**Background**

Families and small schools want a robot that talks with children, shows lessons, carries video calls and lets a parent look round the home. The product is a wheeled companion robot with a screen on its chest and a head that turns and nods. The maker is a small assembler of service robots. It plans 3,000 a year, at a middle price where cost counts.

**Goals**

- Drive at 0.25 m/s or more, and roll forward over rug edges and door strips 5 mm high.
- Stop before stair edges and obstacles.
- Turn the head at least 50° to each side and tilt it through at least 25° in all.
- Face the screen toward a child whose eyes are 0.9 m above the floor and 1 m away.
- Run for 2 hours at an average of 20 W, and recharge within 4 hours.

**Constraints**

- At most 350 mm wide, 380 mm long and 650 mm high, and at most 7.5 kg.
- Dry indoor floors.
- Children will twist the head by hand, with up to 5 N m, and people will pick the robot up by it. Neither may break it.
- The screen is a bought 10.1 inch touch panel, 235 × 143 × 5 mm.
- The supply is 11.1 V nominal. Charging is from a 19 V adapter with a 5.5 × 2.1 mm plug. One USB A port must be within reach.
- Battery, circuit boards and drives must be replaceable with hand tools.
- The tooling budget covers moulds but no stamping dies. Assembly is by hand.

## Design

**1. What the robot has to withstand**

I plan for 6 kg, or 59 N. Three cases shape the structure: climbing a 5 mm edge, a child forcing the head, and the whole robot hanging from its head. Two hours at 20 W need 40 Wh.

**2. Wheels inside track-shaped pods**

Real tracks would suit rugs, but they scrub when they turn. With 6 kg on tracks 240 mm long and friction of 0.7, turning takes 59 × 0.7 × 0.24 / 4 = 2.5 N m. Over a track width of 239 mm that is 10.4 N a side, or 0.52 N m at a 50 mm sprocket radius. Two driven wheels and two castors avoid it, so the pods only look like tracks.

- The tyres are 100 mm across. At 55 rpm they give π × 0.1 × 55 / 60 = 0.29 m/s.
- Each 37 mm gear motor gives 0.4 N m rated and 0.65 N m at its current limit. A 5 mm edge has a lever of √(50² − 45²) = 21.8 mm. Even with all 59 N on the drive wheels it needs 1.29 N m, against 1.3 N m from the pair.
- A 30 mm castor is poor at edges. A runner beside each one has a ramp of about 10° and a sole 3 mm off the floor. It lifts the tail, so the castor has only about 3 mm left to climb. If a third of the weight is on the castors, that takes 20 × 9 / 12 = 15 N, against 1.3 / 0.05 = 26 N from the drives at their limit.
- The drive wheels sit well behind the nose, so a forward pull of an estimated 7 N at the head lifts the castors. A skid under each pod, 8 mm off the floor, then touches down 89 mm ahead of the axle, after 5° of tilt. A castor on a 5 mm edge lowers it by 5 × 89 / 193 = 2.3 mm, and it still clears another such edge.
- A bracket of 3 mm steel carries each motor. The full 59 N on one wheel acts 31.5 mm outboard of the nearest foot screw. It bends the foot, at that screw's hole, to 59 × 31.5 / 58 = 32 MPa.

**3. A leaning chest and fixed arms**

The screen's centre is 332 mm high. An upright screen would be seen about 30° off square by the child in the brief. I lean the chest back 31°, so the line square to the glass reaches 332 + 1,000 × tan 31° = 933 mm at 1 m.

The screen housing reaches 136 mm to each side, while the arms begin 103 mm from the middle. Swinging arms would strike it, so the arms are fixed.

**4. A sheet frame under removable shells**

Shells that carry the head would save metal, but they would have to stay on during repairs. A 2 mm steel chassis and two 2 mm aluminium uprights carry the load instead. Bent aluminium channels for screen, neck and back cover tie the uprights together. Laser cutting and bending need no stamping dies.

**5. A head that can be forced**

The pan and tilt axes cross at the centre of a 184 mm ball. Its gap to the collar therefore stays at 2.5 mm in every pose.

*Pan.* A motor on the axis would block the cables, so it stands beside a hollow spindle with a 15 mm bore and drives through 22 and 66 teeth.

- Need: a 0.85 kg head with its mass at about 80 mm has 0.0054 kg m². Reaching 60°/s in 0.2 s takes 0.03 N m plus friction. The drive gives 0.2 N m rated.
- Without a clutch, 5 N m by hand would put 1.7 N m into the gearbox. A sprung detent clutch slips first, at an estimated 0.7 to 1 N m.
- A lug on the clutch hub, not the gears, meets the hard stop.
- A 6805 ball bearing and a plain bearing 26.5 mm below it hold the spindle. A 20 N push at the crown puts 20 × 228 / 26.5 = 172 N on the plain bearing, or 1.1 MPa.

*Tilt.* A standard servo sits on the ear axis. If the head's centre of mass were 30 mm off it, the need would be 0.85 × 9.81 × 0.03 = 0.25 N m, against 0.3 N m rated. A servo saver yields at 0.5 N m. A turned steel pivot carries the other side.

**6. Energy in the tail**

Three 18650 cells hold 24 Wh, enough for 1.2 hours. Six hold 11.1 × 4.4 = 49 Wh. They lie flat, 157 mm behind the drive axle, where their weight resists tipping forward. The charger gives 1.5 A.

**7. Seeing edges and walls**

Cliff sensors look down 61 mm ahead of the drive axle. At 0.29 m/s and 1.5 m/s² the robot stops in 0.29² / 3 = 0.028 m. The rear ones stand 134 mm from the middle, 10 mm further out than those in front, because the tail swings sideways in turns: at 124 mm a sensor would lie as little as 2 mm outboard of the castor's wheel. Three pairs of ultrasonic transducers watch ahead. Infrared pairs behind dark windows cover short range, each in a black hood that keeps the emitter's light out of the receiver.

**8. Cables**

Drives, battery and base sensors are wired to the motion board, and the speakers to the main board. Leads to the head pass through the spindle and then run in a bow round the tilt axis, so a nod does not pull on the plugs. Head, neck and back cover part at four sockets on the tie bars, and the leads of camera and microphones at the main board. Each of the four sockets has a different mouth, so no plug fits the wrong one.

**Making**

- Shells: injection moulded ABS, 2.5 mm thick on torso and head and 3 mm on the base, with draft, and lips at the main joints. Colour is moulded in.
- Windows and light guides: moulded PC.
- Gears and neck: PA6 gear, PBT-GF30 pinion, acetal hub and support. The support's two bearing seats are bored in one set-up.
- Wheels: glass-filled nylon with a TPE tyre moulded on.
- Frame: laser-cut and bent sheet with pressed-in nuts.
- Spindle and pivot screw: turned.
- Sensor sleeves, microphone boots and infrared hoods: moulded silicone.
- Foam: a moulded pad for the battery and a die-cut tape for the display.
- Four kinds of circuit board: reflow soldered.
- Bought: motors, servo, castors, touch panel, Android board, camera, speakers, microphones, sensors, battery pack, bearing, connectors and fasteners.

**Assembly**

1. Fit castors, sensors and speakers to the tray.
2. Build drives and motion board on the chassis, lower it in and plug the leads of drives and tray sensors.
3. Press the ultrasonic transducers into the base top, plug them while it hangs open, close the base and add the wheel covers.
4. Lower the torso frame over the chassis cheeks. Guide pins hold it while it is bolted.
5. Fit the chest and the finished screen module.
6. Join head and neck on the bench, where gears and circlip are in view, then set them on the frame, add the upper tie bar and plug their leads.
7. Hang the torso sides with their arms, and plug and close the back.
8. Plug the battery outside its bay, then fit it and the hatch.

For service, once the wheel covers are off and the speaker leads are freed from the main board and from the cable ties on the uprights, the tray comes off downward and bares drives and motion board. The back cover opens to the main board.

**Check against the brief**

- Size: met. 305 × 338 × 590 mm, and about 600 mm high with the head fully up.
- Mass: met at the planned 6 kg; to be confirmed on the scales.
- Speed: met at the nominal 11.1 V, 0.29 m/s. Below about 9.6 V, with the pack nearly empty, it falls under 0.25 m/s, so the controller must call for the charger before that.
- 5 mm edges: to be tested. Forward, the motors' peak is enough by calculation, but with almost no reserve if all the weight comes onto the drive wheels. In reverse the runner's ramp is about 33°, which is harder still.
- Stair edges: to be tested. Forward, 28 mm of stopping distance against 61 mm leaves 33 mm for the sensors' delay. In reverse a castor can be only 28 mm from its sensor, which at full speed would leave no margin, and when the tail swings sideways the sensor lies 12 to 36 mm outboard of the castor's wheel, while a stop from a full-speed turn takes about 40 mm there. The controller therefore halves the speed in reverse and cuts it to a third in turns, which shortens these stops to about 7 and 5 mm. Whether the 28 − 7 = 21 mm left in reverse and the 12 − 5 = 7 mm left in turns cover the sensors' delay has to be tested.
- Obstacles: missed in reverse, where nothing looks back; forward, to be tested, above all with dark cloth, which infrared sees only at an estimated 80 mm. The tail needs a ranging sensor too, at the cost of at least one more input on the motion board. Its kind, number and places have to be worked out: a single one in the middle that looks 22° to each side covers the robot's width only from 150 / tan 22° = 370 mm away, and misses a foot close behind a pod.
- Head travel: met, 60° to each side and 30° of tilt.
- Screen angle: met, within 2°.
- Running time: met by capacity with a new pack, 49 Wh against 40 Wh. A pack that has lost 18% with age is due for replacement.
- Recharge: about 3.5 hours estimated; to be tested.
- Head forced with 5 N m: to be tested. The clutch hub's flats are the place to watch.
- Lifting by the head: to be tested.
- Panel, adapter, USB port and hand-tool service: met. The 235 mm panel lies between ribs 237 mm apart, the jack takes the 5.5 × 2.1 mm plug and 19 V, and the port is on the back, 270 mm up. Screws and plugs hold battery, boards and drives.
- Tooling: met, no stamping dies. Price: not costed yet; it has to be worked out for 3,000 a year before release.
- Tipping: not safe yet against a strong pull or push. I estimate the centre of mass 60 mm behind the drive axle and 210 mm up; the tilt onto the skids brings it 19 mm forward. They then hold the robot up to 59 × (60 − 19 + 89) / 500 = 15 N at the head, but a child can pull harder. Pushed backward it is no better: a castor that has swung forward stands 169 mm behind the drive axle, so 59 × (169 − 60) / 500 = 13 N lifts the drive wheels. The supports must reach further out at both ends, but the 42 mm of length that the brief leaves add only 59 × 42 / 500 = 5 N. What pull the robot must stand, and whether it may grow longer or heavier for that, I still have to ask the maker. The result has to be tested by pulling and pushing at the head.

Trade-offs that I accept:

- There is no brake. The motors are shorted to hold, and the robot may creep on a slope.
- The main switch on the back is the only manual stop.

The rear ranging sensor and the supports that reach further out are not in the model that follows yet. The sensor holds up the release, because without it the robot backs into things unseen. So do the supports and the tests for stair edges and tipping, because a child could be hurt.

design.py (build123d, millimetres) builds the pieces and their assembly, and ends with product, the parts list, where each made piece names the folder of its shop programs. Its other words: bodies: what moves as one, the first standing still; joins: how the copies of a body hold; joints: a tree, each at 0 in the pose drawn; couples: gears, screws, belts and cables; rolls: how it runs on the floor; cables: drawn only; order: each copy with the way it comes from, and how far; show: about six seconds of the product at work; along: threaded on before the wire is fixed; yearly: how many are made in a year; spec: the ratings, loads, sizes and flows of such a product; drives: what moves each axis. Part 1 of 4:

FILE: design.py
"""Wheeled companion robot with a chest screen: two driven wheels, head pan and head tilt."""
import math
from functools import cache

from build123d import *


X, Y, Z = Vector(1, 0, 0), Vector(0, 1, 0), Vector(0, 0, 1)
SIDES = (-1, 1)  # the robot's right and left; it faces -y
FAR = 400  # reach of cutting bodies
UP, DOWN = (Align.CENTER, Align.CENTER, Align.MIN), (Align.CENTER, Align.CENTER, Align.MAX)

# Mouldings and sheet
WALL = 2.5  # shells
BASE_WALL = 3
DRAFT = 0.75  # degrees
SEAM = 0.3  # gap between neighbouring shells
LIP_T, LIP_H, LIP_PLAY = 1, 1.8, 0.15  # the lip of one shell, which lies in a rebate of the next
RIB_T, RIB_H = 1.3, 6  # ribs inside the large shells
BOSS_D, PILOT_D, CLEAR_D = 6, 2.3, 3.4  # for 2.9 tapping screws
SMALL_BOSS_D, SMALL_PILOT_D, SMALL_CLEAR_D = 4.6, 1.7, 2.6  # for 2.2 tapping screws
WELL_D, WELL_WALL = 7, 1.8  # sunk screw seats
SHEET = 2  # bent pieces, whose inner radius is their thickness
BEND_R = SHEET
CLEAR_M4, CLINCH_M3, CLINCH_M4 = 4.5, 4.2, 5.4  # holes in sheet
HOOK_W, HOOK_T, BARB, HOOK_PLAY = 6, 1.3, 0.6, 0.15  # snap hooks
PCB, WASHER_T = 1.6, 0.5

# Base: circles are (y, z, radius)
POD_FRONT, POD_TAIL = (-6, 73, 62), (237, 43, 32)
BEVEL_X, BEVEL_FRONT, BEVEL_TAIL = 146, (-5.8, 72.6, 61.1), (237.5, 42, 29.5)  # where the pod's bevel begins
FACE_FRONT, FACE_TAIL = (-3, 70, 55), (238, 41, 27)  # the pod's flat outer face
POD_IN, POD_EDGE, POD_OUT, POD_ROUND = 73, 137, 150, 14
FASCIA, DECK_FRONT, DECK_TAIL = (2, 73, 56), (-4, 75, 55), (237, 43, 26)
WAIST_LEAN, WAIST_TOP, WAIST_BACK, WAIST_HALF = 25, 166, 10, 82.4
SPLIT_FRONT, SPLIT_TAIL = (-68, 75), (269, 43)  # seam between tray and top
HATCHWAY = [(169, 54), (160.6, 99)]  # opening under the torso: widths, and the y at which each ends; the narrow part backs the cheeks against side knocks
BROW, BROW_FOOT = [(-35, 124), (-21, 140), (20, 135.5), (76, 121.5), (83, 112)], [(-26, 126), (-12, 134), (9, 132.5), (41, 124.5), (44, 120)]  # the ramp on each pod: under the torso's side, and at the wheel cover
BROW_IN, BROW_ROUNDS = 78, (0, 12, 80, 4, 0)
COVER_ARC = (-3, 68, 80)  # rear edge of the wheel cover
COVER_SEAT_END = 50
HUB_Z, HUB_DISC_D, HUB_CAP_D, HUB_DEEP = 72, 87, 77, 3
DOT_RING, DOT_D, DOTS = 24.5, 16, 5
HUB_HOOK, HUB_CATCH = 11, 7  # from the axis, and below the disc
COVER_SCREWS = [(y, HUB_Z + z) for y in (-22, 22) for z in (-22, 22)]
COVER_SEAT_X = 141.5
PANEL_FRONT, PANEL_TAIL, PANEL_START, PANEL_DEEP = (0, 70, 36), (237, 43, 22), 87, 0.6
FIELD, FIELD_ROUNDS, FIELD_DEEP = [(92, 33), (198, 27), (198, 67), (92, 86)], (4, 12, 12, 4), 0.4  # the second step, round the grille
IDLER_D, IDLER_SLOTS, IDLER_SLOT = 34, 9, (6, 1.6)
GRILLE_Y, GRILLE_SLOT, GRILLE_PITCH, GRILLE_START = 146, (12.5, 2), (15.5, 3.2), 4
GRILLE_ROWS = (22.5, 22, 20.5, 15, 15.5)  # half length of each row, from the seam outward
SONAR_Z, SONAR_PITCH, SONAR_X = 92.5, 25, 111
SONAR_POD_Y, SONAR_MID_Y = -68.5, -55
SONAR_D, SONAR_L, BARREL_D, BARREL_BORE, SLEEVE_LIP = 16, 10, 20.5, 17.8, 0.8
SLEEVE_DEEP, BARREL_DRAFT = SONAR_L + 0.4, 0.5  # from the barrel's mouth to the back of the sleeve; the bore narrows on the way
BACKSTOP_X, BACKSTOP_L, BACKSTOP_DROP = 6.5, 8, 5  # two ribs behind each sleeve: beside its axis, along it, and how far they reach under it
BEACON, BEACON_Z = (20, 10), 109  # the small dark window
STRIP_Z, STRIP_H, STRIP_DEEP = 60, 12.5, 1.5
STRIP_MID, STRIP_POD = (-64.5, 64.5), (98.5, 140)
CHIN_X, CHIN_Y, CHIN_Z = (19, 72), -37, 24.5  # the two pads under the fascia
BASE_SCREWS = [(85.5, -54, 82), (112, 97, 96), (62, 240, 52)]  # x, y and the height of the joint

# Running gear
AXLE_Y, TYRE_D, RIM_D, TYRE_X, TYRE_W, TREADS = 34, 100, 90, 108, 23, 30
AXLE_Z = TYRE_D / 2
DRIVE_X = 100  # front of the gearbox
DRIVE_D, DRIVE_GEARS, DRIVE_CAN, DRIVE_CAN_L, DRIVE_OFF, DRIVE_RING = 37, 24, 34.5, 30.8, 7, 31
DRIVE_SHAFT, DRIVE_FLAT, DRIVE_SHAFT_L, DRIVE_FLAT_L, DRIVE_BOSS, DRIVE_BOSS_H = 6, 5.5, 21, 12, 12, 6
ENCODER_L = 13
DRIVE_HOLES = [(s * DRIVE_RING / 2 * math.cos(math.radians(30)), DRIVE_OFF + t * DRIVE_RING / 4) for s in SIDES for t in SIDES]  # four of the gearbox's six
BRACKET_W, BRACKET_T, BRACKET_FOOT, BRACKET_TOP = 44, 3, 37, 86
BRACKET_HOLES = [(73, -13), (73, 13), (88, 0)]
CASTOR_X, CASTOR_Y, CASTOR_TOP, CASTOR_D, CASTOR_TRAIL, CASTOR_HOLES, CASTOR_WELL = 110, 215, 42, 30, 12, 28, 60
RUNNER_X, RUNNER_T, RUNNER_Y, RUNNER_Z = 76.5, 2.4, (105, 185, 232, 254), 3  # a skid beside each castor: where its ramps and its sole begin and end, and the sole's height
SKID_X, SKID_Y, SKID_TOP, SKID_Z = 96, (-60, -55, -30, -12), 44, 8  # a skid under the nose of each pod, beside the base's screw
GUARD_GAP, GUARD_WALL, GUARD_DEEP, GUARD_BOSS = 2.5, 1.6, 29.5, 7.5  # the housing round each tyre
GUARD_SCREWS = [(s * 14, 29) for s in SIDES]  # from the axle
CHASSIS_Z, CHASSIS_Y, CHEEK_Y, CHEEK_TOP = 28, (-8, 150), (60, 95), 186
CHEEK_TIP, CHEEK_TIP_LEAN = 8, 20  # the tips lean in by 2.7, and lead the frame on over the cheeks
CHASSIS_SCREWS = [(s * x, y) for s in SIDES for x, y in ((60, -1), (60, 62), (70, 142))]
BAY, BAY_Y, BAY_TOP = (118, 72), 191, 55.5
HATCH, HATCH_T, HATCH_SINK, HATCH_SCREW_X = (144, 80), 2, 1.5, 66
PACK, PAD, PAD_T, PAD_R, PAD_WINDOW = (111, 68, 19), (96, 66), 25, 4, (68, 42)  # six 18650 cells lie side by side
SOCKET_CUT, SOCKET_Y = (16, 10), 183  # the pack's socket in the roof of the bay
SPEAKER, SPEAKER_X, SPEAKER_Z, SPEAKER_EARS = (20, 46, 40), 135.5, 34, 56
MOTION_BOARD, MOTION_Y, MOTION_HOLES, MOTION_LIFT = (140, 78), 107, (112, 66), 10
RANGE_BOARD, RANGE_HOLES, RANGE_Z = (40, 34), 32, 54
RANGE_X, RANGE_POD_Y, RANGE_MID_Y = 113, -42, -28
RANGE_AT = [(-RANGE_X, RANGE_POD_Y), (0, RANGE_MID_Y), (RANGE_X, RANGE_POD_Y)]
HOOD, HOOD_BACK, HOOD_WALL, HOOD_GRIP = (21.6, 10.6), -9.2, 1, 0.1  # the infrared hood: its nose, and its rear face on the ranging board
SEPTUM, INFRARED_AT = (1.8, 8.8), (5.3, -12)  # the hood's middle wall, which passes through the dark window, and the emitter's place; the receiver's mirrors it
CLIFF_X, CLIFF_Y, CLIFF_Z = (124, 134), (-27, 255), 32  # an eye ahead of each tyre and, further out, behind each castor, and the height of its board
CLIFF_SCREW, CLIFF_PIN, CLIFF_PIN_D = 13, 20, 2  # inboard of the eye: the screw, and the pin that keeps the eye over its hole

# Chest and screen: x across, u up the slope, n out of it
CHEST_FOOT, CHEST_LEAN = (-56, 181), 31
CHEST = Plane((0, *CHEST_FOOT), X, (0, -math.cos(math.radians(CHEST_LEAN)), math.sin(math.radians(CHEST_LEAN))))
CHEST_FACE = [(65, 0), (85, 38), (96, 88), (96, 240), (84, 297)]  # half outline of the flat front
CHEST_FACETS = (2.5, 10, 11, 6, 5, 0.5)  # how far each side spreads, from the bottom edge round to the top
CHEST_FACET_DEEP = 12
CHEST_RIM = ((-7, -37), (297, -3))  # (u, n)
CHEST_SCREWS = [(s * 64, u) for s in SIDES for u in (95, 232)]
SCREEN, SCREEN_U, SCREEN_R = (272, 168), 166.5, 8
SCREEN_BACK_N, SCREEN_SPLIT_N, SCREEN_FRONT_N = 1, 6.5, 16
WINDOW, WINDOW_UP, WINDOW_R = (228, 132), 2, 1.5
BEZEL_RIM, BEZEL_STEP, PINHOLE, PINHOLE_D = 7, 0.3, (116.5, -72), 1.6
DISPLAY, GLASS_ROOM = (235, 143, 5), 1.1  # 10.1 inch panel
TAPE_T, TAPE_FREE = 1, 1.5  # the foam round the window, squeezed and free
DISPLAY_N = SCREEN_FRONT_N - WALL - TAPE_T
SCREEN_SCREWS = [(s * 127, u) for s in SIDES for u in (-72, 0, 72)]
SCREEN_MOUNTS = [(s * 62, u) for s in SIDES for u in (113, 215)]
POST_D, POST_WALL, POST_FLARE = 16, 2, 1.5  # the screen's hollow posts
FLEX_WINDOW, FLEX_U = (40, 12), 108

# Torso: outlines are (y, z)
SIDE_IN, SIDE_KNEE, SIDE_OUT, TORSO_TOP = 83, 91, 103, 437
BACK_LINE = [(242, TORSO_TOP), (246, 419), (197, 398), (192, 220), (84, 91)]
SIDE_FOOT, SIDE_WAIST_U = (-40, 114), 20
SIDE_FACETS = (6, 4, 8, 22, 7, 24, 22, 58)  # how far the flat lies inside each edge, from the foot round over the top
SIDE_ROUNDS, SIDE_FLAT_ROUNDS = (3, 30, 5, 4, 8, 20, 30, 3), (3, 30, 32, 4, 5, 25, 20, 3)
GILL, GILL_AT, GILL_PITCH, GILLS = (20, 2.6), (176, 264), 14.5, 3  # air slots over the side's rear edge
SIDE_WELLS = [(157, 246), (104, 154)]
SIDE_STUDS, STUD_WASHER = [(60, 200), (100, 290), (146, 330)], (9, 0.8)  # they hang in keyholes of the upright
SWING_AT, SWING = (100, 111), 2.5  # the side goes on leaning back about its heel, and swings forward to lock
SIDE_RIB_END, TONGUE_X, TONGUE_Z = (150, 410), 80, (124, 432)  # the back cover lies on the tongue
BACK_BOW, BACK_RIB_Z, BACK_RIB_ENDS = 12, (170, 350), (135, 385)
VENT, VENT_X, VENT_Z, VENT_PITCH, VENTS = (18, 2.6), 68, 248, 6, 8
PORT, PORT_Z, PORT_Y, PORT_PITCH = (84, 28), 270, 199, 26
ROCKER_CUT, JACK_D, USB_CUT = (19.4, 13), 8, (15, 8)  # panel cut-outs: rocker switch, 5.5 x 2.1 jack, USB A
COLLAR_PLAN = [(0, 58), (48, 70), (79, 101), (89, 150), (82, 196), (52, 231), (0, 243)]
COLLAR_RIM, BIB_Z = ((58, 440), (243, 455)), 420
BIB_END, BIB_LUG = 74, 5
LEDGE_PLAN, LEDGE_TOP = [(91, 168), (92, 243), (45, 255)], 447
BOWL_GAP, BOWL_HOLE = 2.5, 60
COLLAR_SCREWS = [(s * 56, t * 22) for s in SIDES for t in SIDES]  # from the neck

# Frame
FRAME_X = 80  # inner face of the uprights
UPRIGHT = [(48, 128), (100, 128), (178, 212), (184, 364), (84, 364), (10, 243), (20, 190)]
UPRIGHT_HOLES = [(100, 235, 50), (128, 275, 24)]
CHEEK_SCREWS = [(y, z) for y in (68, 87) for z in (137, 177)]
GUIDE_PIN_Z = (140, 181)  # two clinched standoffs in each upright are its guide pins: they slide down a slot of the cheek, and the lower rests in its end
CHEEK_PINS, CHEEK_SLOT, CHEEK_MOUTH = [(sum(CHEEK_Y) / 2, z) for z in GUIDE_PIN_Z], CLINCH_M3 + 0.2, 10
MOUNT_N, MOUNT_U, MOUNT_DEEP = -16, (88, 238), 42
MOUNT_SCREWS = [(u, -47) for u in (104, 196)]
MAIN_BOARD, MAIN_U, MAIN_HOLES, MAIN_LIFT = (120, 80), 165, (112, 72), 10
TIE_Y, TIE_Z, TIE_H, TIE_DEEP, TIE_SCREW_Y, BACK_SCREW_X = 178, (226, 302), 24, 38, (149, 163), 48
NECK_Z, NECK_SPAN, NECK_DROP = 366, (102, 186), 26
NECK_SCREWS = [(y, NECK_Z - 14) for y in (112, 172)]
FLEX_GROMMET, HOME_GROMMET = (14, 8, 20), (12, 8, 16)  # hole, bore and flange
FLEX_STRETCH = 24  # how much longer than wide the display's grommet is: its bore of 32 passes a 50-way flat cable
LINK_L, LINK_WALL, LINK_CUT, LINK_UP, LINK_PITCH = 18, 1.2, (8, 5), 4, 28  # in-line sockets on the tie bars
LINK_MOUTHS = {"back": (9.6, 9.6), "head": (12.9, 8.3), "usb": (14.8, 5.7), "pan": (19.8, 4.5)}  # the wider, the lower: no plug enters another's socket
BUNDLE, STRAP_W, STRAP_T, STRAP_PITCH, STRAP_HOLE = 8, 2.5, 1, 11, 4.5  # cable ties, each through two holes
UPRIGHT_STRAP, BAR_STRAP_DOWN, YOKE_STRAP, CARRIER_STRAP, STRAP_TURN = (104, 190), 6, (4, -13), (-20, 18), -45

# Arms: s along the arm from the hand's centre, across it forward, and outward
HAND, HAND_R, ARM_LEAN = (117, 13, 197), 35.5, 26
THUMB, THUMB_R = (4, 17), 22
ARM_OFFSET, ARM_SPLAY, ARM_L = 6, 2.3, 251  # the sleeve leans in toward the shoulder
SLEEVE, SHOULDER_R = [(39, 29), (125, 33), (195, 31)], 18  # s and radius
CUFF_S, CUFF_R = (21, 38), 35
ARM_FLAT = HAND[0] - SIDE_OUT
ARM_MOUNTS, ARM_KEY = (-8, 150, 212), (196, 8)  # along the arm
ARM_SCREWS = [(12, 17), (95, 16), (178, 11)]  # s and the height of the joint

# Neck
HEAD_Y, HEAD_Z = 152, 498
MODULE, GEAR_TEETH, PINION_TEETH, GEAR_Z, GEAR_W = 0.8, 66, 22, 373, 6
GEAR_CENTRES = MODULE * (GEAR_TEETH + PINION_TEETH) / 2 + 0.15  # with room for the nylon gear to swell
SHROUD_D, SHROUD_T, SHROUD_GAP = 20, 1.2, 0.7  # the pinion's flange, and its distance from the gear above it
BEARING, SEAT_GRIP = (25, 37, 7), 0.08  # 6805, and the interference of its seat in acetal
SPINDLE_BORE, SPINDLE_SEAT, SPINDLE_FLATS, SPINDLE_NECK, SPINDLE_END = 15, 28, 25.6, 30, 327
FLANGE_D, FLANGE_T, FLANGE_Z, FLANGE_RING, SPIGOT_D, SPIGOT_H = 44, 5, 452, 36, 19, 1.5
JOURNAL_D, GUIDE_D, GUIDE_L = 24.98, 25.03, 6  # the plain bearing under the ball bearing
GUIDE_END, END_PLAY, THRUST, CLIP_T, CLIP_GROOVE = 333, 0.3, (35, 1), 1.2, (23.9, 1.3)  # DIN 471 25 x 1.2
SLEEVE_D, CLUTCH_D, CLUTCH_Z, GEAR_RECESS = 32.8, 45, 374.5, 46  # the clutch hub, and the face on which the gear lies
DETENTS, DETENT_R, DETENT_W, DETENT_H, DETENT_RAMP = 12, (18, 21.6), 1.6, 0.4, 30
WAVE, WAVE_FITTED = (33.2, 39.6, 0.5), 2.75  # 3.55 high when free, 43 N/mm: the gear rides over the detents at 0.7 to 1 N m
WAVE_CAP = (28, 40, 1)  # DIN 988 ring over the spring
HUB_FOOT, HUB_RING, RING_GROOVE = 2.5, (31.6, 1.5), (27, 1.6)  # the hub stands this far above the bearing, on a snap ring SW 28
HUB_END_ROOM = 0.3  # between the hub's sleeve and the ring over the spring, so that the snap ring enters its groove; the spring takes it up
SUPPORT_SCREWS, SUPPORT_PINS, SUPPORT_PIN_D = [(s * 23, t * 19) for s in SIDES for t in SIDES], [(s * 24, -9) for s in SIDES], 3
PAN_RANGE, PAN_STOP, STOP_R, STOP_W, STOP_ARC = 60, 65, 23, 4, 10  # the stop lug spans its arc to each side
MAGNET, MAGNET_R, MAGNET_Z = (4, 3), 19.2, 371.4
PAN_D, PAN_GEARS, PAN_CAN_L, PAN_HOLES, PAN_BOSS = 25, 23, 31, 17, 7
PAN_SHAFT, PAN_FLAT, PAN_SHAFT_L, PAN_FLAT_L = 4, 3.5, 12, 8
HOME_LEAD_X = 40
TILT_DOWN, TILT_UP = 10, 20

# Head: from its centre
HEAD_R, BAND, EAR_D, EAR_CAP_D = 92, 63, 67, 55
EAR_FLOOR, EAR_BOARD_D, EAR_SCREW_Y, EAR_WELL_Z = 73, 46, 17, 20
EAR_HOOK, EAR_CATCH = EAR_CAP_D / 2 - 0.35, EAR_FLOOR + 2.7
VISOR_HALF, VISOR_TOP, VISOR_BOTTOM = 60, (45, 37), (-7, -14.5)  # heights at the corners and in the middle
VISOR_T, VISOR_LEDGE, CROWN_LIP = 1.6, 2.5, 58  # the last: how far the face's lip runs to each side
SMILE, SMILE_DEEP = [(0, -32), (40, -28), (58, -16)], 0.5  # half outline of the relief under the visor
EYE_X, PUPIL, PUPIL_Z = 32.5, (5.5, 10), 13
EYE = [(0, 33), (11, 26), (16.5, 8), (13.5, -2.5), (0, -7)]  # half outline
CAMERA_Y, CAMERA_Z, CAMERA_D, RIDGE_D, RIDGE_ROOT, RIDGE_BLEND = -49, 81, 16, 19, (74.5, 34), 10
CAMERA_BORE, CAMERA_BODY, CAMERA_H, CAMERA_SUNK, LENS_D = 13.6, 8.5, 5, 0.6, 6.3
CAMERA_FLOOR, TAIL_SLOT, TAIL_DROP = 1.8, (8, 2.2), 4  # the wall behind the camera, and the slot in it for the flat tail
BRIDGE, BRIDGE_Z, BRIDGE_HOLES, BRIDGE_LIFT = (44, 18), 52, 34, 6  # the camera's USB board
NECK_SLOT = (35, -35, 50)  # width, and the front and rear end, which stop the tilt 3 degrees past its range
EYE_BOARD_Y, EYE_SCREW_Z, LED_AT = -60, (-26, 48), [(0, 27), (10.5, 10), (-10.5, 10), (0, -2)]
CARRIER_X, CARRIER_Y, CARRIER_H, CARRIER_TAB = 41, (-44, 32), 28, 60
FACE_SCREWS, REAR_SCREW_X = [(s * 29, z) for s in SIDES for z in (-47, 55)], 53
MIC_AT, MIC_D, MIC_BOOT_D = {-1: (6.5, -85.5, 2), 1: (24, 81, 0)}, 6, 8  # a pair behind the visor and a pair at the back
YOKE_X, YOKE_W, YOKE_TOP = (-34.4, 24.4), 38, (8, 22)  # outer faces of the cheeks
SERVO, SERVO_AXIS, SERVO_UP, SERVO_DOWN, SERVO_EARS, SERVO_HOLES = (40.4, 20), 10.1, 10, 26.7, 54.5, (49.5, 10)
SERVO_EAR_T, SPLINE_D, SPLINE_TEETH, SPLINE_TOP, HORN_D, HORN_RING = 2.5, 5.9, 25, 15.5, 20, 14
PIVOT_D, PIVOT_L, PIVOT_HEAD, BUSH_D, BUSH_FLANGE, PIVOT_SPACER = 8, 10, (12, 4), 10, 15, (12.7, 6.35)
PIVOT_PILOT, PIVOT_RELIEF, PIVOT_THREAD, PIVOT_END = (5, 1.7), (3, 1.2), (4, 0.7), 9.5  # diameters with length or pitch, from the shoulder inward
PIVOT_KEY, PIVOT_KEY_DEEP, PIVOT_DRILL_DEEP, PIVOT_WASHER = 4, 2.5, 3.5, (4.3, 9, 0.8)

# Sockets on the boards
MOTION_PLUGS = {
    "motor right": (-42, -33), "ranging right": (-21, -33), "ranging middle": (0, -33), "ranging left": (21, -33), "motor left": (42, -33),
    "cliff front right": (-64, -22), "beacon": (-64, -11), "cliff rear right": (-64, 0), "head": (-64, 16),
    "cliff front left": (64, -22), "home": (64, -11), "cliff rear left": (64, 0), "pan": (64, 16),
    "main": (-40, 33), "switch": (12, 33), "battery": (41, 33),
}
MAIN_PLUGS = {
    "speaker left": (-44, -32), "touch": (-26, -32), "display": (0, -32), "power": (26, -32), "speaker right": (44, -32),
    "camera": (-20, 32), "usb": (-40, 32), "microphones": (20, 32),
}
FLEX_SOCKET = 30  # width of the 50-way display socket
RANGE_PLUGS = {"link": (-9, 12.5), "transducers": (9, 12.5)}
EYE_PLUGS = {
    "head": (-9, 10), "microphones": (0, -6), "servo": (0, 28), "ear right": (-21, 0), "ear left": (21, 0), "front microphone right": (-14, -8),
    "front microphone left": (14, -8), "rear microphone right": (-15, 29), "rear microphone left": (15, 29),
}


# ---------------------------------------------------------------- drawing aids
def tan(degrees):
    return math.tan(math.radians(degrees))


def across(x):
    """The plane of side views at x: its coordinates are y and z."""
    return Plane.YZ.offset(x)


def facing(y):
    """The plane of front views at y: its coordinates are x and z, and it looks forward."""
    return Plane.XZ.offset(-y)


def outline(points, radii=0, plane=Plane.XY):
    """A closed polygon with rounded corners."""
    points = [Vector(*p) for p in points]
    radii = radii if isinstance(radii, (list, tuple)) else [radii] * len(points)
    corners = []
    for k, (p, r) in enumerate(zip(points, radii)):
        a, b = (points[k - 1] - p).normalized(), (points[(k + 1) % len(points)] - p).normalized()
        half = math.radians(a.get_angle(b)) / 2
        corners.append([p + a * (r / math.tan(half)), p + (a + b).normalized() * (r / math.sin(half) - r), p + b * (r / math.tan(half))] if r else [p])
    edges = []
    for corner, following in zip(corners, corners[1:] + corners[:1]):
        if len(corner) > 1:
            edges.append(Edge.make_three_point_arc(*corner))
        if (following[0] - corner[-1]).length > 1e-6:
            edges.append(Edge.make_line(corner[-1], following[0]))
    return plane * Wire(edges)


def inset(points, amounts):
    """The polygon with each side moved inward by its amount."""
    points = [Vector(*p) for p in points]
    amounts = amounts if isinstance(amounts, (list, tuple)) else [amounts] * len(points)
    sides = list(zip(points, points[1:] + points[:1]))
    turn = math.copysign(1, sum(a.cross(b).Z for a, b in sides))
    lines = [(a + Z.cross(d := (b - a).normalized()) * turn * amount, d) for (a, b), amount in zip(sides, amounts)]
    return [tuple(p + d * ((q - p).cross(e).Z / d.cross(e).Z))[:2] for (p, d), (q, e) in zip(lines[-1:] + lines[:-1], lines)]


def oblong(width, height, radius, plane=Plane.XY, at=(0, 0)):
    return outline([(at[0] + s * width / 2, at[1] + t * height / 2) for s, t in ((-1, -1), (1, -1), (1, 1), (-1, 1))], radius, plane)


def both_sides(half):
    """A symmetric outline from its half at +x."""
    return list(half) + [(-x, y) for x, y in half[::-1] if x]


def smooth(half, plane=Plane.XY, at=(0, 0)):
    """A flowing symmetric outline through the points of its half at +x."""
    right = Edge.make_spline([Vector(*p) for p in half], tangents=[X, -X], scale=False)
    left = Edge.make_spline([Vector(-p.X, p.Y) for p in half[::-1]], tangents=[-X, X], scale=False)
    return plane * Wire([right, left]).translate(at)


def rim_point(circle, angle, less=0):
    y, z, r = circle
    return Vector(y + (r - less) * math.cos(math.radians(angle)), z + (r - less) * math.sin(math.radians(angle)))


def tangent_angles(front, tail):
    """Where the upper and the lower tangent touch two circles."""
    run, rise = tail[0] - front[0], tail[1] - front[1]
    slope, spread = math.degrees(math.atan2(rise, run)), math.degrees(math.acos((front[2] - tail[2]) / math.hypot(run, rise)))
    return slope + spread, slope - spread


def belt(front, tail, plane, less=0):
    """The outline of a belt round two circles."""
    upper, lower = tangent_angles(front, tail)
    a, b = [[rim_point(c, angle, less) for angle in angles] for c, angles in ((front, (upper, 180, lower)), (tail, (lower, 0, upper)))]
    return plane * Wire([Edge.make_three_point_arc(*a), Edge.make_line(a[2], b[0]), Edge.make_three_point_arc(*b), Edge.make_line(b[2], a[0])])


def prism(wire, way):
    return Solid.extrude(Face(wire), way)


def ruled(*wires):
    return Solid.make_loft(list(wires), ruled=True)


def block(xs, ys, zs):
    spans = [sorted(v) for v in (xs, ys, zs)]
    return Solid.make_box(*(b - a for a, b in spans), Plane(origin=[a for a, b in spans]))


def pin(at, way, d, length, draft=0):
    """A round bar from at along way, which widens by draft."""
    plane = Plane(at, z_dir=way)
    return Solid.make_cone(d / 2, d / 2 + length * tan(draft), length, plane) if draft else Solid.make_cylinder(d / 2, length, plane)


def pocket(plane, width, height, radius, length, draft=DRAFT, at=(0, 0)):
    """A rounded block from plane along its normal, which widens by draft."""
    grow = abs(length) * tan(draft)
    return ruled(oblong(width, height, radius, plane, at), oblong(width + 2 * grow, height + 2 * grow, radius + grow, plane.offset(length), at))


def boss(tip, way, length, d=BOSS_D):
    """A screw boss from its tip back to the wall."""
    return pin(tip, way, d, length, DRAFT)


def pilot(tip, way, depth, d=PILOT_D):
    """The cored hole of a boss, with its lead-in."""
    tip = Vector(tip)
    return pin(tip - way * 0.2, way, d + 0.05, depth + 0.2, -0.6) + pin(tip + way * 0.6, -way, d, 0.8, 30)


def well(foot, way, length):
    """The tube of a sunk screw seat, from the face that bears on the mating piece back to the wall."""
    return pin(foot, way, WELL_D + 2 * WELL_WALL, length, 1)


def well_bore(foot, way, length, floor=WALL):
    foot = Vector(foot)
    return pin(foot + way * floor, way, WELL_D, length, 1) + pin(foot - way * 0.2, way, CLEAR_D, floor + 1)


def hooks(reach, root, catch):
    """Two snap hooks that hang from the level root; their outer faces lie at reach along x, and their barbs catch under the level catch. They are slender enough to bow free when the cap is prised."""
    ledge = catch - HOOK_PLAY
    barb = [(reach, ledge), (reach + BARB, ledge), (reach + BARB, ledge - 0.5), (reach - 0.3, ledge - 2.2)]
    side = [(reach - HOOK_T - 0.1, root), (reach, root), *barb, (reach - HOOK_T + 0.15, ledge - 2.2)]
    return pair(prism(outline(side, 0, facing(-HOOK_W / 2)), Y * HOOK_W))


def ball(radius, at=(0, 0, 0), pole=X, seam=-Z):
    return Plane(at, seam, pole) * Solid.make_sphere(radius)


def turned(profile, radii=0):
    """A solid of revolution about z from its (radius, z) outline."""
    return Solid.revolve(Face(outline(profile, radii, Plane.XZ)), 360, Axis.Z)


def strip(line, plane, thickness=SHEET):
    """The section of bent sheet along a centre line."""
    line = [Vector(*p) for p in line]
    ways = [(b - a).normalized() for a, b in zip(line, line[1:])]
    mitres = [Z.cross(w) for w in (ways[0], *((a + b) / (1 + a.dot(b)) for a, b in zip(ways, ways[1:])), ways[-1])]
    turns = [0, *(a.cross(b).Z for a, b in zip(ways, ways[1:])), 0]
    faces = [[(p + m * (s * thickness / 2), thickness * (1 + (s * t < 0)) if t else 0) for p, m, t in zip(line, mitres, turns)] for s in SIDES]
    points, radii = zip(*faces[0], *faces[1][::-1])
    return outline(points, radii, plane)


def raised(body, seam, way):
    """The section of a body in the plane of a seam, drawn out along the mould's pull."""
    return fused(*(Solid.extrude(face, way) for face in (body & Face.make_rect(3 * FAR, 3 * FAR, seam)).faces()))


def rib(start, end, plane, height):
    """A rib between two points of the plane in which its edge lies; it thickens toward its wall."""
    start, end = (plane.from_local_coords(p) for p in (start, end))
    return pocket(Plane((start + end) / 2, end - start, plane.z_dir), (end - start).length, RIB_T, 0.4, height, 0.6)


def corners(size, at=(0, 0)):
    return [(at[0] + s * size[0] / 2, at[1] + t * size[1] / 2) for s in SIDES for t in SIDES]


def round_about(radius, count, start=0):
    return [tuple(rim_point((0, 0, radius), start + 360 * k / count))[:2] for k in range(count)]


def other_hand(shape):
    return shape.mirror(Plane.YZ)


def pair(*shapes):
    """Features and their twins on the other side."""
    return [*shapes, *map(other_hand, shapes)]


def fused(*shapes):
    return shapes[0].fuse(*shapes[1:])


# ---------------------------------------------------------------- base shells
SPLIT = Plane((0, *SPLIT_FRONT), X, (0, SPLIT_FRONT[1] - SPLIT_TAIL[1], SPLIT_TAIL[0] - SPLIT_FRONT[0]))
POD_FLOOR, MID_FLOOR = POD_FRONT[1] - POD_FRONT[2], FASCIA[1] - FASCIA[2]
SONARS = [(x + s * SONAR_PITCH / 2, y, SONAR_Z) for x, y in ((-SONAR_X, SONAR_POD_Y), (0, SONAR_MID_Y), (SONAR_X, SONAR_POD_Y)) for s in SIDES]
CASTOR_SCREWS = [p for s in SIDES for p in corners((CASTOR_HOLES, CASTOR_HOLES), (s * CASTOR_X, CASTOR_Y))]
SPEAKER_SCREWS = [(s * SPEAKER_X, GRILLE_Y + t * SPEAKER_EARS / 2) for s in SIDES for t in SIDES]
RANGE_SCREWS = [(x + s * RANGE_HOLES / 2, y) for x, y in RANGE_AT for s in SIDES]
CLIFF_AT = [(s * x, y, CLIFF_Z) for x, y in zip(CLIFF_X, CLIFF_Y) for s in SIDES]
CLIFF_SCREWS = [(x - math.copysign(CLIFF_SCREW, x), y, z) for x, y, z in CLIFF_AT]
CLIFF_PINS = [(x - math.copysign(CLIFF_PIN, x), y, z) for x, y, z in CLIFF_AT]


def half_space(side, lap=0):
    """All that lies above (1) or below (-1) the seam of the base."""
    return SPLIT * block((-FAR, FAR), (-FAR, 2 * FAR), (-side * lap, side * FAR))


@cache
def pod_side(less=0):
    """The bevelled outer end of the left pod."""
    return ruled(belt(POD_FRONT, POD_TAIL, across(POD_EDGE - less * 0.3), less), belt(BEVEL_FRONT, BEVEL_TAIL, across(BEVEL_X - less * 0.7), less),
                 belt(FACE_FRONT, FACE_TAIL, across(POD_OUT - less), less * 0.4))


@cache
def pod(less=0):
    with BuildPart() as body:
        with BuildSketch(across(POD_IN + less)):
            add(Face(belt(POD_FRONT, POD_TAIL, Plane.XY, less)))
        extrude(amount=POD_EDGE - POD_IN - less * 1.3)
        fillet(body.faces().sort_by(Axis.X)[0].edges(), POD_ROUND - less)
        add(pod_side(less))
    return body.part


@cache
def middle(less=0):
    """Fascia, waist and deck between the pods."""
    upper, _ = tangent_angles(DECK_FRONT, DECK_TAIL)
    nose = [rim_point(FASCIA, a, less) for a in (270, 200, 180 - WAIST_LEAN)]
    tail = [rim_point(DECK_TAIL, a, less) for a in (upper, 0, -90)]
    top, back = WAIST_TOP - less, WAIST_BACK - less
    waist = [nose[2], (nose[2].X + (top - nose[2].Y) * tan(WAIST_LEAN), top), (back, top), (back + 1, tail[0].Y + (tail[0].X - back - 1) / tan(upper)), tail[0]]
    half = WAIST_HALF - less
    with BuildPart() as body:
        with BuildSketch(Plane.YZ):
            with BuildLine():
                ThreePointArc(*nose)
                Polyline(*waist)
                ThreePointArc(*tail)
                Line(tail[2], nose[0])
            make_face()
        extrude(amount=POD_OUT, both=True)
        add(prism(outline(both_sides([(half + 2.5, 0), (half - 0.7, 200)]), 0, facing(FAR)), -Y * 2 * FAR), mode=Mode.INTERSECT)
    return body.part


@cache
def base_body(less=0):
    return fused(middle(less), *pair(pod(less)))


@cache
def base_room(side, wall=BASE_WALL):
    """The inside of the top (1) or the tray (-1); its side walls lean in from the seam."""
    lean = SPLIT.z_dir * (side * tan(1))
    walls = [Plane(SPLIT.origin + X * (x - wall), z_dir=X + lean) * block((-FAR, FAR), (-FAR, FAR), (0, 50)) for x in (POD_OUT, POD_EDGE)]
    behind = Plane((0, COVER_SEAT_END, HUB_Z), X, Y - Z * (side * tan(1))) * block((-FAR, FAR), (-FAR, FAR), (0, FAR))
    return fused(middle(wall), *pair(pod(wall) - walls[0] - (walls[1] - behind)))


def base_lip():
    """It runs round the tray's rim"""
    outer, inner = (raised(base_room(-1, wall), SPLIT.offset(-SEAM / 3), Z * LIP_H) for wall in (BASE_WALL - LIP_T, BASE_WALL))
    return outer - inner - pair(cover_room(-SEAM))


def base_rebate():
    return raised(base_room(1, BASE_WALL - LIP_T - LIP_PLAY), SPLIT, Z * (LIP_H + LIP_PLAY))


def cover_room(less=0, draft=DRAFT):
    """What the wheel cover takes of the left pod's side."""
    y, z, r = COVER_ARC
    return pin((POD_EDGE, y, z), X, 2 * (r - less), 20, draft)


def strip_outline(span, less=0, plane=facing(-30)):
    return oblong(span[1] - span[0] - 2 * less, STRIP_H - 2 * less, 2.5 - less / 2, plane, (sum(span) / 2, STRIP_Z))


def strip_solid(span, less):
    return ruled(strip_outline(span, less + 0.25), strip_outline(span, less - 0.25, facing(-75)))


def front_skin(circle, less, more=0):
    """The round front of a pod or of the fascia, from less under its face outward."""
    y, z, r = circle
    return pin((-POD_OUT, y, z), X, 2 * (r + more), 2 * POD_OUT) - pin((-FAR, y, z), X, 2 * (r - less), 2 * FAR)


def grille_slots(side):
    """Staggered sound slots, in rows along the seam."""
    (length, width), (step, pitch) = GRILLE_SLOT, GRILLE_PITCH
    plane = Plane(SPLIT.origin + SPLIT.y_dir * (GRILLE_Y - SPLIT_FRONT[0] + 1) + X * (POD_OUT - 5), SPLIT.y_dir, X)
    slots = []
    for row, reach in enumerate(GRILLE_ROWS):
        for k in range(-2, 3):
            centre = (k + row % 2 / 2) * step
            a, b = max(centre - length / 2, -reach), min(centre + length / 2, reach)
            if b - a > width + 0.3:
                slots.append(prism(oblong(b - a, width, width / 2, plane, ((a + b) / 2, side * (GRILLE_START + pitch * row))), X * 6))
    return slots


@cache
def side_panel():
    """The sunk panel on the left pod, with a second step round the grille and a slotted boss like an idler at its tail."""
    floor, idler = POD_OUT - PANEL_DEEP, Plane((POD_OUT - PANEL_DEEP - FIELD_DEEP, *PANEL_TAIL[:2]), -SPLIT.y_dir, X)
    sunk = ruled(belt(PANEL_FRONT, PANEL_TAIL, across(floor), 2.5), belt(PANEL_FRONT, PANEL_TAIL, across(POD_OUT + 0.2)))
    sunk &= prism(outline([(floor - 0.2, PANEL_START + 3), (POD_OUT + 0.4, PANEL_START - 0.5), (POD_OUT + 0.4, FAR), (floor - 0.2, FAR)]), Z * FAR)
    field = ruled(outline(inset(FIELD, 1.5), [r - 1.5 for r in FIELD_ROUNDS], across(floor - FIELD_DEEP)), outline(FIELD, FIELD_ROUNDS, across(floor + 0.1)))
    length, width = IDLER_SLOT
    slots = [idler * prism(oblong(width, length, width / 2, at=(IDLER_D / 2 - width, 0)), Z * 2).rotate(Axis.Z, 360 * k / IDLER_SLOTS) for k in range(IDLER_SLOTS)]
    return fused(sunk - pin((POD_OUT + 1, *PANEL_TAIL[:2]), -X, IDLER_D - 4, 2, 45), field, *slots)


def cover_screws(side):
    return [(y, z) for y, z in COVER_SCREWS if (z - HUB_Z) * side > 0]


@cache
def base_shell(side):
    """What tray and top share: the skin with its lap, the seat of the wheel covers, the side panels and the grilles."""
    with BuildPart() as shell:
        add(base_body())
        add(half_space(-side, SEAM / 3), mode=Mode.SUBTRACT)
        add(base_room(side), mode=Mode.SUBTRACT)
        if side < 0:
            add(base_lip())
        else:
            add(base_rebate(), mode=Mode.SUBTRACT)
        add(pair(cover_room(), side_panel()), mode=Mode.SUBTRACT)
        add(pair(*grille_slots(side)), mode=Mode.SUBTRACT)
        add(pair(*(boss((COVER_SEAT_X, y, z), -X, COVER_SEAT_X - POD_EDGE + 1) for y, z in cover_screws(side))))
        add(pair(*(pilot((COVER_SEAT_X, y, z), -X, 10) for y, z in cover_screws(side))), mode=Mode.SUBTRACT)
    return shell.part


def chin(wall=0):
    """The pad under the left half of the fascia."""
    return pocket(Plane.XY.offset(CHIN_Z + wall), CHIN_X[1] - CHIN_X[0] - 2 * wall, 24 - 2 * wall, 3.5 - wall, 12, 2, (sum(CHIN_X) / 2, CHIN_Y + 12))


def blade(x, top, soles):
    """A rib under the left half of the tray, whose sole runs through (y, z) points."""
    lowest, half = min(z for y, z in soles), RUNNER_T / 2

    def section(y, sole):
        side = [(half + (z - lowest) * tan(DRAFT), z) for z in (sole, top)]
        return outline(both_sides(side), (0.8, 0, 0, 0.8), facing(y)).translate(X * x)

    return ruled(*(section(y, z) for y, z in soles))


def runner():
    """A door strip or rug edge lifts the tail on its 10 degree ramp, so that the castor has only the sole's height left to climb"""
    return blade(RUNNER_X, MID_FLOOR + BASE_WALL, list(zip(RUNNER_Y, (MID_FLOOR + 0.5, RUNNER_Z, RUNNER_Z, MID_FLOOR + 0.5))))


def skid():
    """It catches the robot when the head is pulled forward, and passes over a 5 mm edge"""
    return blade(SKID_X, SKID_TOP, list(zip(SKID_Y, (SKID_Z + 5, SKID_Z, SKID_Z, POD_FLOOR + 1))))


def cliff_pin(seat):
    """A post that carries the inner end of a cliff sensor, with the pin that clocks it."""
    post, tip = CLIFF_PIN_D / 2 + 0.6, PCB + 0.8
    side = [(0, POD_FLOOR - CLIFF_Z), (post + 0.25, POD_FLOOR - CLIFF_Z), (post, 0), (CLIFF_PIN_D / 2, 0), (CLIFF_PIN_D / 2, tip - 0.4), (CLIFF_PIN_D / 2 - 0.4, tip), (0, tip)]
    return turned(side).translate(seat)


def battery_bay(less=0):
    return pocket(Plane.XY.offset(BAY_TOP + less), BAY[0] + 2 * less, BAY[1] + 2 * less, 2 + less, -BAY_TOP, at=(0, BAY_Y))


def castor_well(less=0):
    return pin((CASTOR_X, CASTOR_Y, CASTOR_TOP + less), -Z, CASTOR_WELL + 2 * less, CASTOR_TOP + 10, 1)


@cache
def tray_hollows():
    """All that opens to the underside of the tray."""
    wheel_slot = pocket(Plane.XY.offset(POD_FLOOR + BASE_WALL + 1), TYRE_W + 4.5, 74, 3, -8, 1, (TYRE_X + TYRE_W / 2, AXLE_Y))
    castor = fused(castor_well(), *(pilot((x, y, CASTOR_TOP), Z, 9) for x, y in CASTOR_SCREWS if x > 0))
    wells = [well_bore((x, y, z), -Z, z) for x, y, z in BASE_SCREWS]
    hatch = pocket(Plane.XY.offset(MID_FLOOR + HATCH_SINK), HATCH[0] + 0.6, HATCH[1] + 0.6, 5, -4, 2, (0, BAY_Y))
    bay = fused(battery_bay(), hatch, *(pilot((s * HATCH_SCREW_X, BAY_Y, MID_FLOOR + HATCH_SINK), Z, 9) for s in SIDES))
    socket = prism(oblong(*SOCKET_CUT, 0.3, Plane.XY.offset(BAY_TOP - 1), (0, SOCKET_Y)), Z * (WALL + 1.2))
    eyes = [pocket(Plane.XY.offset(z - 6), 12, 8, 1, 6 - z, 2, (x, y)) - base_body(BASE_WALL + 0.3) for x, y, z in CLIFF_AT]
    return [*pair(wheel_slot, castor, *wells), *(well_bore((x, y, CHASSIS_Z), -Z, CHASSIS_Z) for x, y in CHASSIS_SCREWS), bay, socket, *eyes]


def tray_posts():
    """Bosses that stand on the tray's floor: x, y, top, and the depth of the pilot hole."""
    return [
        *((x, y, SPEAKER_Z, SPEAKER_Z - POD_FLOOR - BASE_WALL) for x, y in SPEAKER_SCREWS),
        *((x, y, RANGE_Z, 25 if abs(x) > POD_IN else 21) for x, y in RANGE_SCREWS),
        *((x, y, z, 13 if y < 0 else 9.5) for x, y, z in CLIFF_SCREWS),
    ]


def make_base_tray():
    """All its screws are drawn from outside: it comes off downward and lays drives and motion board bare."""
    inside = [
        *pair(castor_well(WALL), *(well((x, y, z + 1), -Z, z) for x, y, z in BASE_SCREWS)),
        *(well((x, y, CHASSIS_Z), -Z, CHASSIS_Z) for x, y in CHASSIS_SCREWS),
        battery_bay(WALL),
        *(boss((x, y, top), -Z, top - POD_FLOOR) for x, y, top, depth in tray_posts()),
        *map(cliff_pin, CLIFF_PINS),
        *(boss((x, y, CASTOR_TOP + 11), -Z, 10) for x, y in CASTOR_SCREWS),
        *(boss((s * HATCH_SCREW_X, BAY_Y, MID_FLOOR + 12.5), -Z, 11) for s in SIDES),
    ]
    with BuildPart() as tray:
        add(base_shell(-1))
        add(pair(*(foot - base_body(BASE_WALL / 2) for foot in (chin(), runner(), skid()))))
        add(pair(chin(WALL)), mode=Mode.SUBTRACT)
        add(fused(*inside) & base_body(BASE_WALL / 2))
        add(tray_hollows(), mode=Mode.SUBTRACT)
        add([pilot((x, y, top), -Z, depth) for x, y, top, depth in tray_posts()], mode=Mode.SUBTRACT)
        add(pair(*(pin((x, y, z), Z, BOSS_D + 0.3, 1.5, 10) for x, y, z in BASE_SCREWS)), mode=Mode.SUBTRACT)  # seats that locate the top
        for span, circle in ((STRIP_MID, FASCIA), (STRIP_POD, POD_FRONT), ([-x for x in STRIP_POD[::-1]], POD_FRONT)):
            add(strip_solid(span, 0) & front_skin(circle, STRIP_DEEP, 2), mode=Mode.SUBTRACT)
        add([pocket(facing(y - RANGE_BOARD[1] / 2 - 2), *(size - 2 * HOOD_GRIP for size in HOOD), 1, 10, 0.6, (x, STRIP_Z)) for x, y in RANGE_AT], mode=Mode.SUBTRACT)  # for the hoods' noses
    return tray.part


def hatchway():
    return [pocket(Plane.XY.offset(85), width, back, 3, 90, at=(0, back / 2)) for width, back in HATCHWAY]


def brow_outline(points, x, less=0):
    (front, low), (rear, lower) = points[0], points[-1]
    return outline(inset([*points, (rear + 1, lower - 14), (front - 1, low - 14)], less), [r and r - less for r in (*BROW_ROUNDS, 0, 0)], across(x))


def brow(less=0):
    """It rises from the wheel cover's edge to the torso's side, and ends behind in a step."""
    return ruled(brow_outline(BROW, BROW_IN, less), brow_outline(BROW, SIDE_OUT, less), brow_outline(BROW_FOOT, POD_EDGE - SEAM - 2 * less, less))


def sonar_backstops():
    """The sleeves bottom on them, so that a finger can't push a transducer into the base; its pins and lead pass between them"""
    edge = Plane.XY.offset(SONAR_Z - BACKSTOP_DROP)
    feet = [(x + s * BACKSTOP_X, y + SLEEVE_DEEP + 0.1) for x, y, z in SONARS for s in SIDES]
    return [rib((x, y), (x, y + BACKSTOP_L), edge, 35) & base_room(1) for x, y in feet]


def make_base_top():
    front = facing(SONAR_MID_Y)
    with BuildPart() as top:
        add(base_shell(1))
        add(pair(brow() - base_body(BASE_WALL / 2)))
        add(pair(brow(BASE_WALL)), mode=Mode.SUBTRACT)
        add(hatchway(), mode=Mode.SUBTRACT)
        housings = [pin(p, Y, BARREL_D, 15, 1) for p in SONARS] + [pocket(front, BEACON[0] + 3, BEACON[1] + 6, 2.5, -18, 1, (0, BEACON_Z - 1.5))]
        add(fused(*housings) - base_body(BASE_WALL / 2))
        add([pin(Vector(p) - Y, Y, BARREL_BORE, 19, -BARREL_DRAFT) for p in SONARS], mode=Mode.SUBTRACT)
        add(pocket(front.offset(-STRIP_DEEP), BEACON[0] + 0.2, BEACON[1] + 0.2, 1.2, 2, 1, (0, BEACON_Z)), mode=Mode.SUBTRACT)
        add(pocket(front.offset(-22), BEACON[0] - 3, BEACON[1] - 2.6, 1, 22, at=(0, BEACON_Z)), mode=Mode.SUBTRACT)
        add(sonar_backstops())
        add(fused(*pair(*(boss(p, Z, 35) for p in BASE_SCREWS))) & base_body(BASE_WALL / 2))
        add(pair(*(pilot(p, Z, depth) for p, depth in zip(BASE_SCREWS, (22, 11.5, 13)))), mode=Mode.SUBTRACT)
    return top.part


def cover_wells():
    return [fused(pin((COVER_SEAT_X + 2, y, z), X, WELL_D, 6, DRAFT), pin((COVER_SEAT_X - 0.2, y, z), X, CLEAR_D, 3)) for y, z in COVER_SCREWS]


def hub_recess(less=0):
    return pin((POD_OUT - HUB_DEEP - less, 0, HUB_Z), X, HUB_DISC_D + 0.4 + 2 * less, 8, 2)


def hook_slots(wall=0):
    """The slots for the hub cap's hooks, or with a wall the sleeves round them."""
    foot = across(POD_OUT - HUB_DEEP - HUB_CATCH - 0.2 * (wall == 0))
    return [pocket(foot, 2.2 + 2 * wall, HOOK_W + 0.4 + 2 * wall, 0.2 + wall, HUB_CATCH + 0.5 - wall, at=(s * (HUB_HOOK - 1), HUB_Z)) for s in SIDES]


def cover_inside(wall=WALL):
    return (pod(wall) & cover_room(SEAM + wall, -DRAFT).translate(-X * 2)) - hub_recess(min(wall, 2))


def cover_notch():
    """Room for the end of the pod's dark window."""
    return prism(oblong(20, STRIP_H + 1, 2.5, facing(-55), (STRIP_POD[1] + SEAM - 10, STRIP_Z)), -Y * 20)


@cache
def make_wheel_cover_left():
    floor = POD_OUT - HUB_DEEP
    with BuildPart() as cover:
        add(pod_side() & cover_room(SEAM, -DRAFT).translate(X * SEAM))
        add(cover_inside(), mode=Mode.SUBTRACT)
        add([well((COVER_SEAT_X, y, z), X, floor - COVER_SEAT_X - 1) for y, z in COVER_SCREWS])
        add(hook_slots(1.3))
        add([hub_recess(), *cover_wells(), *hook_slots()], mode=Mode.SUBTRACT)
        add(cover_notch(), mode=Mode.SUBTRACT)
    return cover.part


def make_wheel_cover_right():
    return other_hand(make_wheel_cover_left())


def make_hub_disc():
    """Black disc: its rim and five dots show through the hub cap."""
    outer, inner = HUB_DISC_D / 2, HUB_CAP_D / 2 + 0.2
    with BuildPart() as disc:
        add(turned([(0, 0), (outer, 0), (outer - 0.1, HUB_DEEP), (inner + 0.1, HUB_DEEP), (inner, 1.4), (0, 1.4)]))
        with PolarLocations(DOT_RING, DOTS, 90):
            Cone(DOT_D / 2, DOT_D / 2 - 0.1, HUB_DEEP - 0.2, align=(Align.CENTER, Align.CENTER, Align.MIN))
        with BuildSketch():
            with GridLocations(2 * HUB_HOOK - 1, 0, 2, 1):
                RectangleRounded(3, HOOK_W + 1, 0.5)
        extrude(amount=HUB_DEEP, mode=Mode.SUBTRACT)
    return disc.part

def make_hub_cap():
    with BuildPart() as cap:
        with BuildSketch(Plane.XY.offset(1.4)):
            Circle(HUB_CAP_D / 2)
            with PolarLocations(DOT_RING, DOTS, 90):
                Circle(DOT_D / 2 + 0.2, mode=Mode.SUBTRACT)
        extrude(amount=HUB_DEEP - 1.2)
        add(hooks(HUB_HOOK, 1.4, -HUB_CATCH))
    return cap.part


def dark_strip(span, circle, septum_x):
    """A slot parts the emitter's side from the receiver's; the hood's black middle wall fills it"""
    with BuildPart() as window:
        add(strip_solid(span, 0.15))
        add(front_skin(circle, STRIP_DEEP, 0.2), mode=Mode.INTERSECT)
        add(prism(oblong(*(size + 0.1 for size in SEPTUM), 0.5, facing(-40), (septum_x, STRIP_Z)), -Y * 40), mode=Mode.SUBTRACT)
    return window.part


def make_front_window():
    return dark_strip(STRIP_MID, FASCIA, 0)


def make_pod_window_left():
    return dark_strip(STRIP_POD, POD_FRONT, RANGE_X)


def make_pod_window_right():
    return other_hand(make_pod_window_left())


def behind_window(less):
    """The round front of a pod, less under its face, as it lies from the ranging board."""
    y, z, r = POD_FRONT
    return pin((-HOOD[0], y - RANGE_POD_Y, z - RANGE_Z), X, 2 * (r - less), 2 * HOOD[0])


def hood_cells():
    """The emitter's and the receiver's room: open to the board below and to the window ahead."""
    width, roof = (HOOD[0] - SEPTUM[0]) / 2 - HOOD_WALL, STRIP_Z - RANGE_Z + HOOD[1] / 2 - HOOD_WALL
    return pair(block((SEPTUM[0] / 2, SEPTUM[0] / 2 + width), (HOOD_BACK - HOOD_WALL, -30), (PCB, roof)))


def make_infrared_hood():
    """Two black tubes, shut behind, that stand on the ranging board and press on the dark window; the wall between them goes on through the window"""
    middle = (0, STRIP_Z - RANGE_Z)
    with BuildPart() as hood:
        with BuildSketch(facing(HOOD_BACK)):
            with Locations(middle):
                RectangleRounded(*HOOD, 1)
        extrude(amount=20)
        add(behind_window(STRIP_DEEP - HOOD_GRIP), mode=Mode.INTERSECT)
        add(prism(oblong(*SEPTUM, 0.45, facing(-RANGE_BOARD[1] / 2), middle), -Y * 12) & behind_window(0))
        add(hood_cells(), mode=Mode.SUBTRACT)
        Box(*RANGE_BOARD, PCB, align=UP, mode=Mode.SUBTRACT)  # the board's edge pushes the nose home
    return hood.part


def make_beacon_window():
    with BuildPart() as window:
        with BuildSketch():
            RectangleRounded(*BEACON, 1.2)
        extrude(amount=STRIP_DEEP)
    return window.part


def make_sensor_sleeve():
    """Soft cup that keeps the transducer's ringing out of the shell"""
    bore, outer = SONAR_D / 2 - 0.05, BARREL_BORE / 2 + 0.1
    with BuildPart() as sleeve:
        add(turned([(bore, SLEEVE_LIP), (BARREL_D / 2 - 0.3, SLEEVE_LIP), (BARREL_D / 2 - 0.3, 0), (outer, 0), (outer, 1 - SONAR_L), (outer - 0.5, -SLEEVE_DEEP),
                    (5, -SLEEVE_DEEP), (5, SLEEVE_LIP - SONAR_L), (bore, SLEEVE_LIP - SONAR_L)]))
    return sleeve.part


def make_battery_hatch():
    with BuildPart() as hatch:
        with BuildSketch():
            RectangleRounded(*HATCH, 4.7)
        extrude(amount=-HATCH_T)
        with GridLocations(2 * HATCH_SCREW_X, 0, 2, 1):
            Hole(CLEAR_D / 2)
        for size, place in (((1.1, PACK[1] - 6), (PACK[0] / 2 + 0.8, 0)), ((PACK[0] - 2, 1.1), (0, PACK[1] / 2 + 0.8))):  # ribs that locate the pack and stiffen the hatch
            add([pocket(Plane.XY.offset(PACK[2] / 2 + 1), *size, 0.4, -PACK[2] / 2 - 1.5, at=(s * place[0], s * place[1])) for s in SIDES])
    return hatch.part


def make_battery_pad():
    """Soft polyurethane foam, which the pack squeezes to 18; the window takes the pack's plug and one turn of its lead."""
    with BuildPart() as pad:
        with BuildSketch():
            RectangleRounded(*PAD, PAD_R)
        extrude(amount=PAD_T, taper=1)
        add(pocket(Plane.XY, *PAD_WINDOW, PAD_R, PAD_T, 1), mode=Mode.SUBTRACT)
    return pad.part


# ---------------------------------------------------------------- torso shells
def on_chest(u, n):
    """(y, z) of a point given on the chest's slope."""
    return tuple(CHEST.from_local_coords((0, u, n)))[1:]


def chest_rim(u):
    (u0, n0), (u1, n1) = CHEST_RIM
    return n0 + (n1 - n0) * (u - u0) / (u1 - u0)


CHEST_SPLIT = Plane((0, *CHEST_RIM[0]), X, (0, CHEST_RIM[0][1] - CHEST_RIM[1][1], CHEST_RIM[1][0] - CHEST_RIM[0][0]))
ARM = Plane(HAND, (0, math.sin(math.radians(ARM_LEAN)), math.cos(math.radians(ARM_LEAN))), X)


def on_arm(s):
    """(y, z) of a point on the arm's axis."""
    return tuple(ARM.from_local_coords((s, -ARM_OFFSET, 0)))[1:]


def side_points():
    knee, high = (Vector(*on_chest(u, chest_rim(u) - SEAM)) for u in (SIDE_WAIST_U, CHEST_RIM[1][0]))
    top = knee + (high - knee) * ((TORSO_TOP - knee.Y) / (high.Y - knee.Y))
    return [SIDE_FOOT, tuple(knee)[:2], tuple(top)[:2], *BACK_LINE]


@cache
def side_body(wall=0):
    """The left side panel: a short rim, facets, and a flat on which the arm lies."""
    points, depth = side_points(), SIDE_OUT - SIDE_KNEE
    flat = [f * (depth - wall) / depth + wall * math.hypot(1, f / depth) for f in SIDE_FACETS]
    levels = [(SIDE_IN - wall, wall, SIDE_ROUNDS), (SIDE_KNEE - wall / 2, wall + 0.25, SIDE_ROUNDS), (SIDE_OUT - wall, flat, SIDE_FLAT_ROUNDS)]
    return ruled(*(outline(inset(points, amounts), [r + (wall if k == 5 else -wall * 0.8) for k, r in enumerate(radii)], across(x)) for x, amounts, radii in levels))


def pod_shadow():
    """The pod with its brow, on which the side panel stands."""
    levels = ((SIDE_IN - 5, -SEAM + 0.05), (SIDE_OUT + 5, -SEAM - 0.4))
    return [ruled(*(belt(POD_FRONT, POD_TAIL, across(x), less) for x, less in levels)), ruled(*(brow_outline(BROW, x, less) for x, less in levels))]


def gills():
    (y, z), depth = GILL_AT, SIDE_OUT - SIDE_KNEE + 1
    return [pocket(across(SIDE_KNEE), *GILL, GILL[1] / 2 - 0.1, depth, at=(y, z + k * GILL_PITCH)) for k in range(GILLS)]


def side_ring(less, x, depth):
    """The side's outline, drawn in by less, from x outward."""
    return prism(outline(inset(side_points(), less), [r + (less if k == 5 else -less * 0.8) for k, r in enumerate(SIDE_ROUNDS)], across(x)), X * depth)


def tongue():
    low, high = TONGUE_Z
    rear = prism(outline([(90, low), (FAR, low), (FAR, high), (200, high)], 0, across(0)), X * FAR)
    return (side_ring(WALL - LIP_T, TONGUE_X, SIDE_IN - TONGUE_X) - side_ring(WALL, TONGUE_X, SIDE_IN - TONGUE_X)) & rear


def side_ribs():
    """Low ribs from one fastening to the next, and at each stud a gusset that bears on the upright"""
    (rear, heel), (low, middle, high), seat = SIDE_WELLS, SIDE_STUDS, FRAME_X + SHEET
    runs = [(heel, low), (low, middle), (middle, high), (high, SIDE_RIB_END), (heel, rear), (rear, middle), (rear, high)]
    return [*(rib(a, b, across(SIDE_OUT - WALL - RIB_H), RIB_H + 1) for a, b in runs),
            *(rib((y, z - 9), (y, z + 9), across(seat), SIDE_OUT - seat - 1) for y, z in SIDE_STUDS)]


def side_well_bores():
    return [well_bore((FRAME_X + SHEET, y, z), X, 22) for y, z in SIDE_WELLS]


STUD_X = FRAME_X - LIP_PLAY  # the studs end just inside the upright
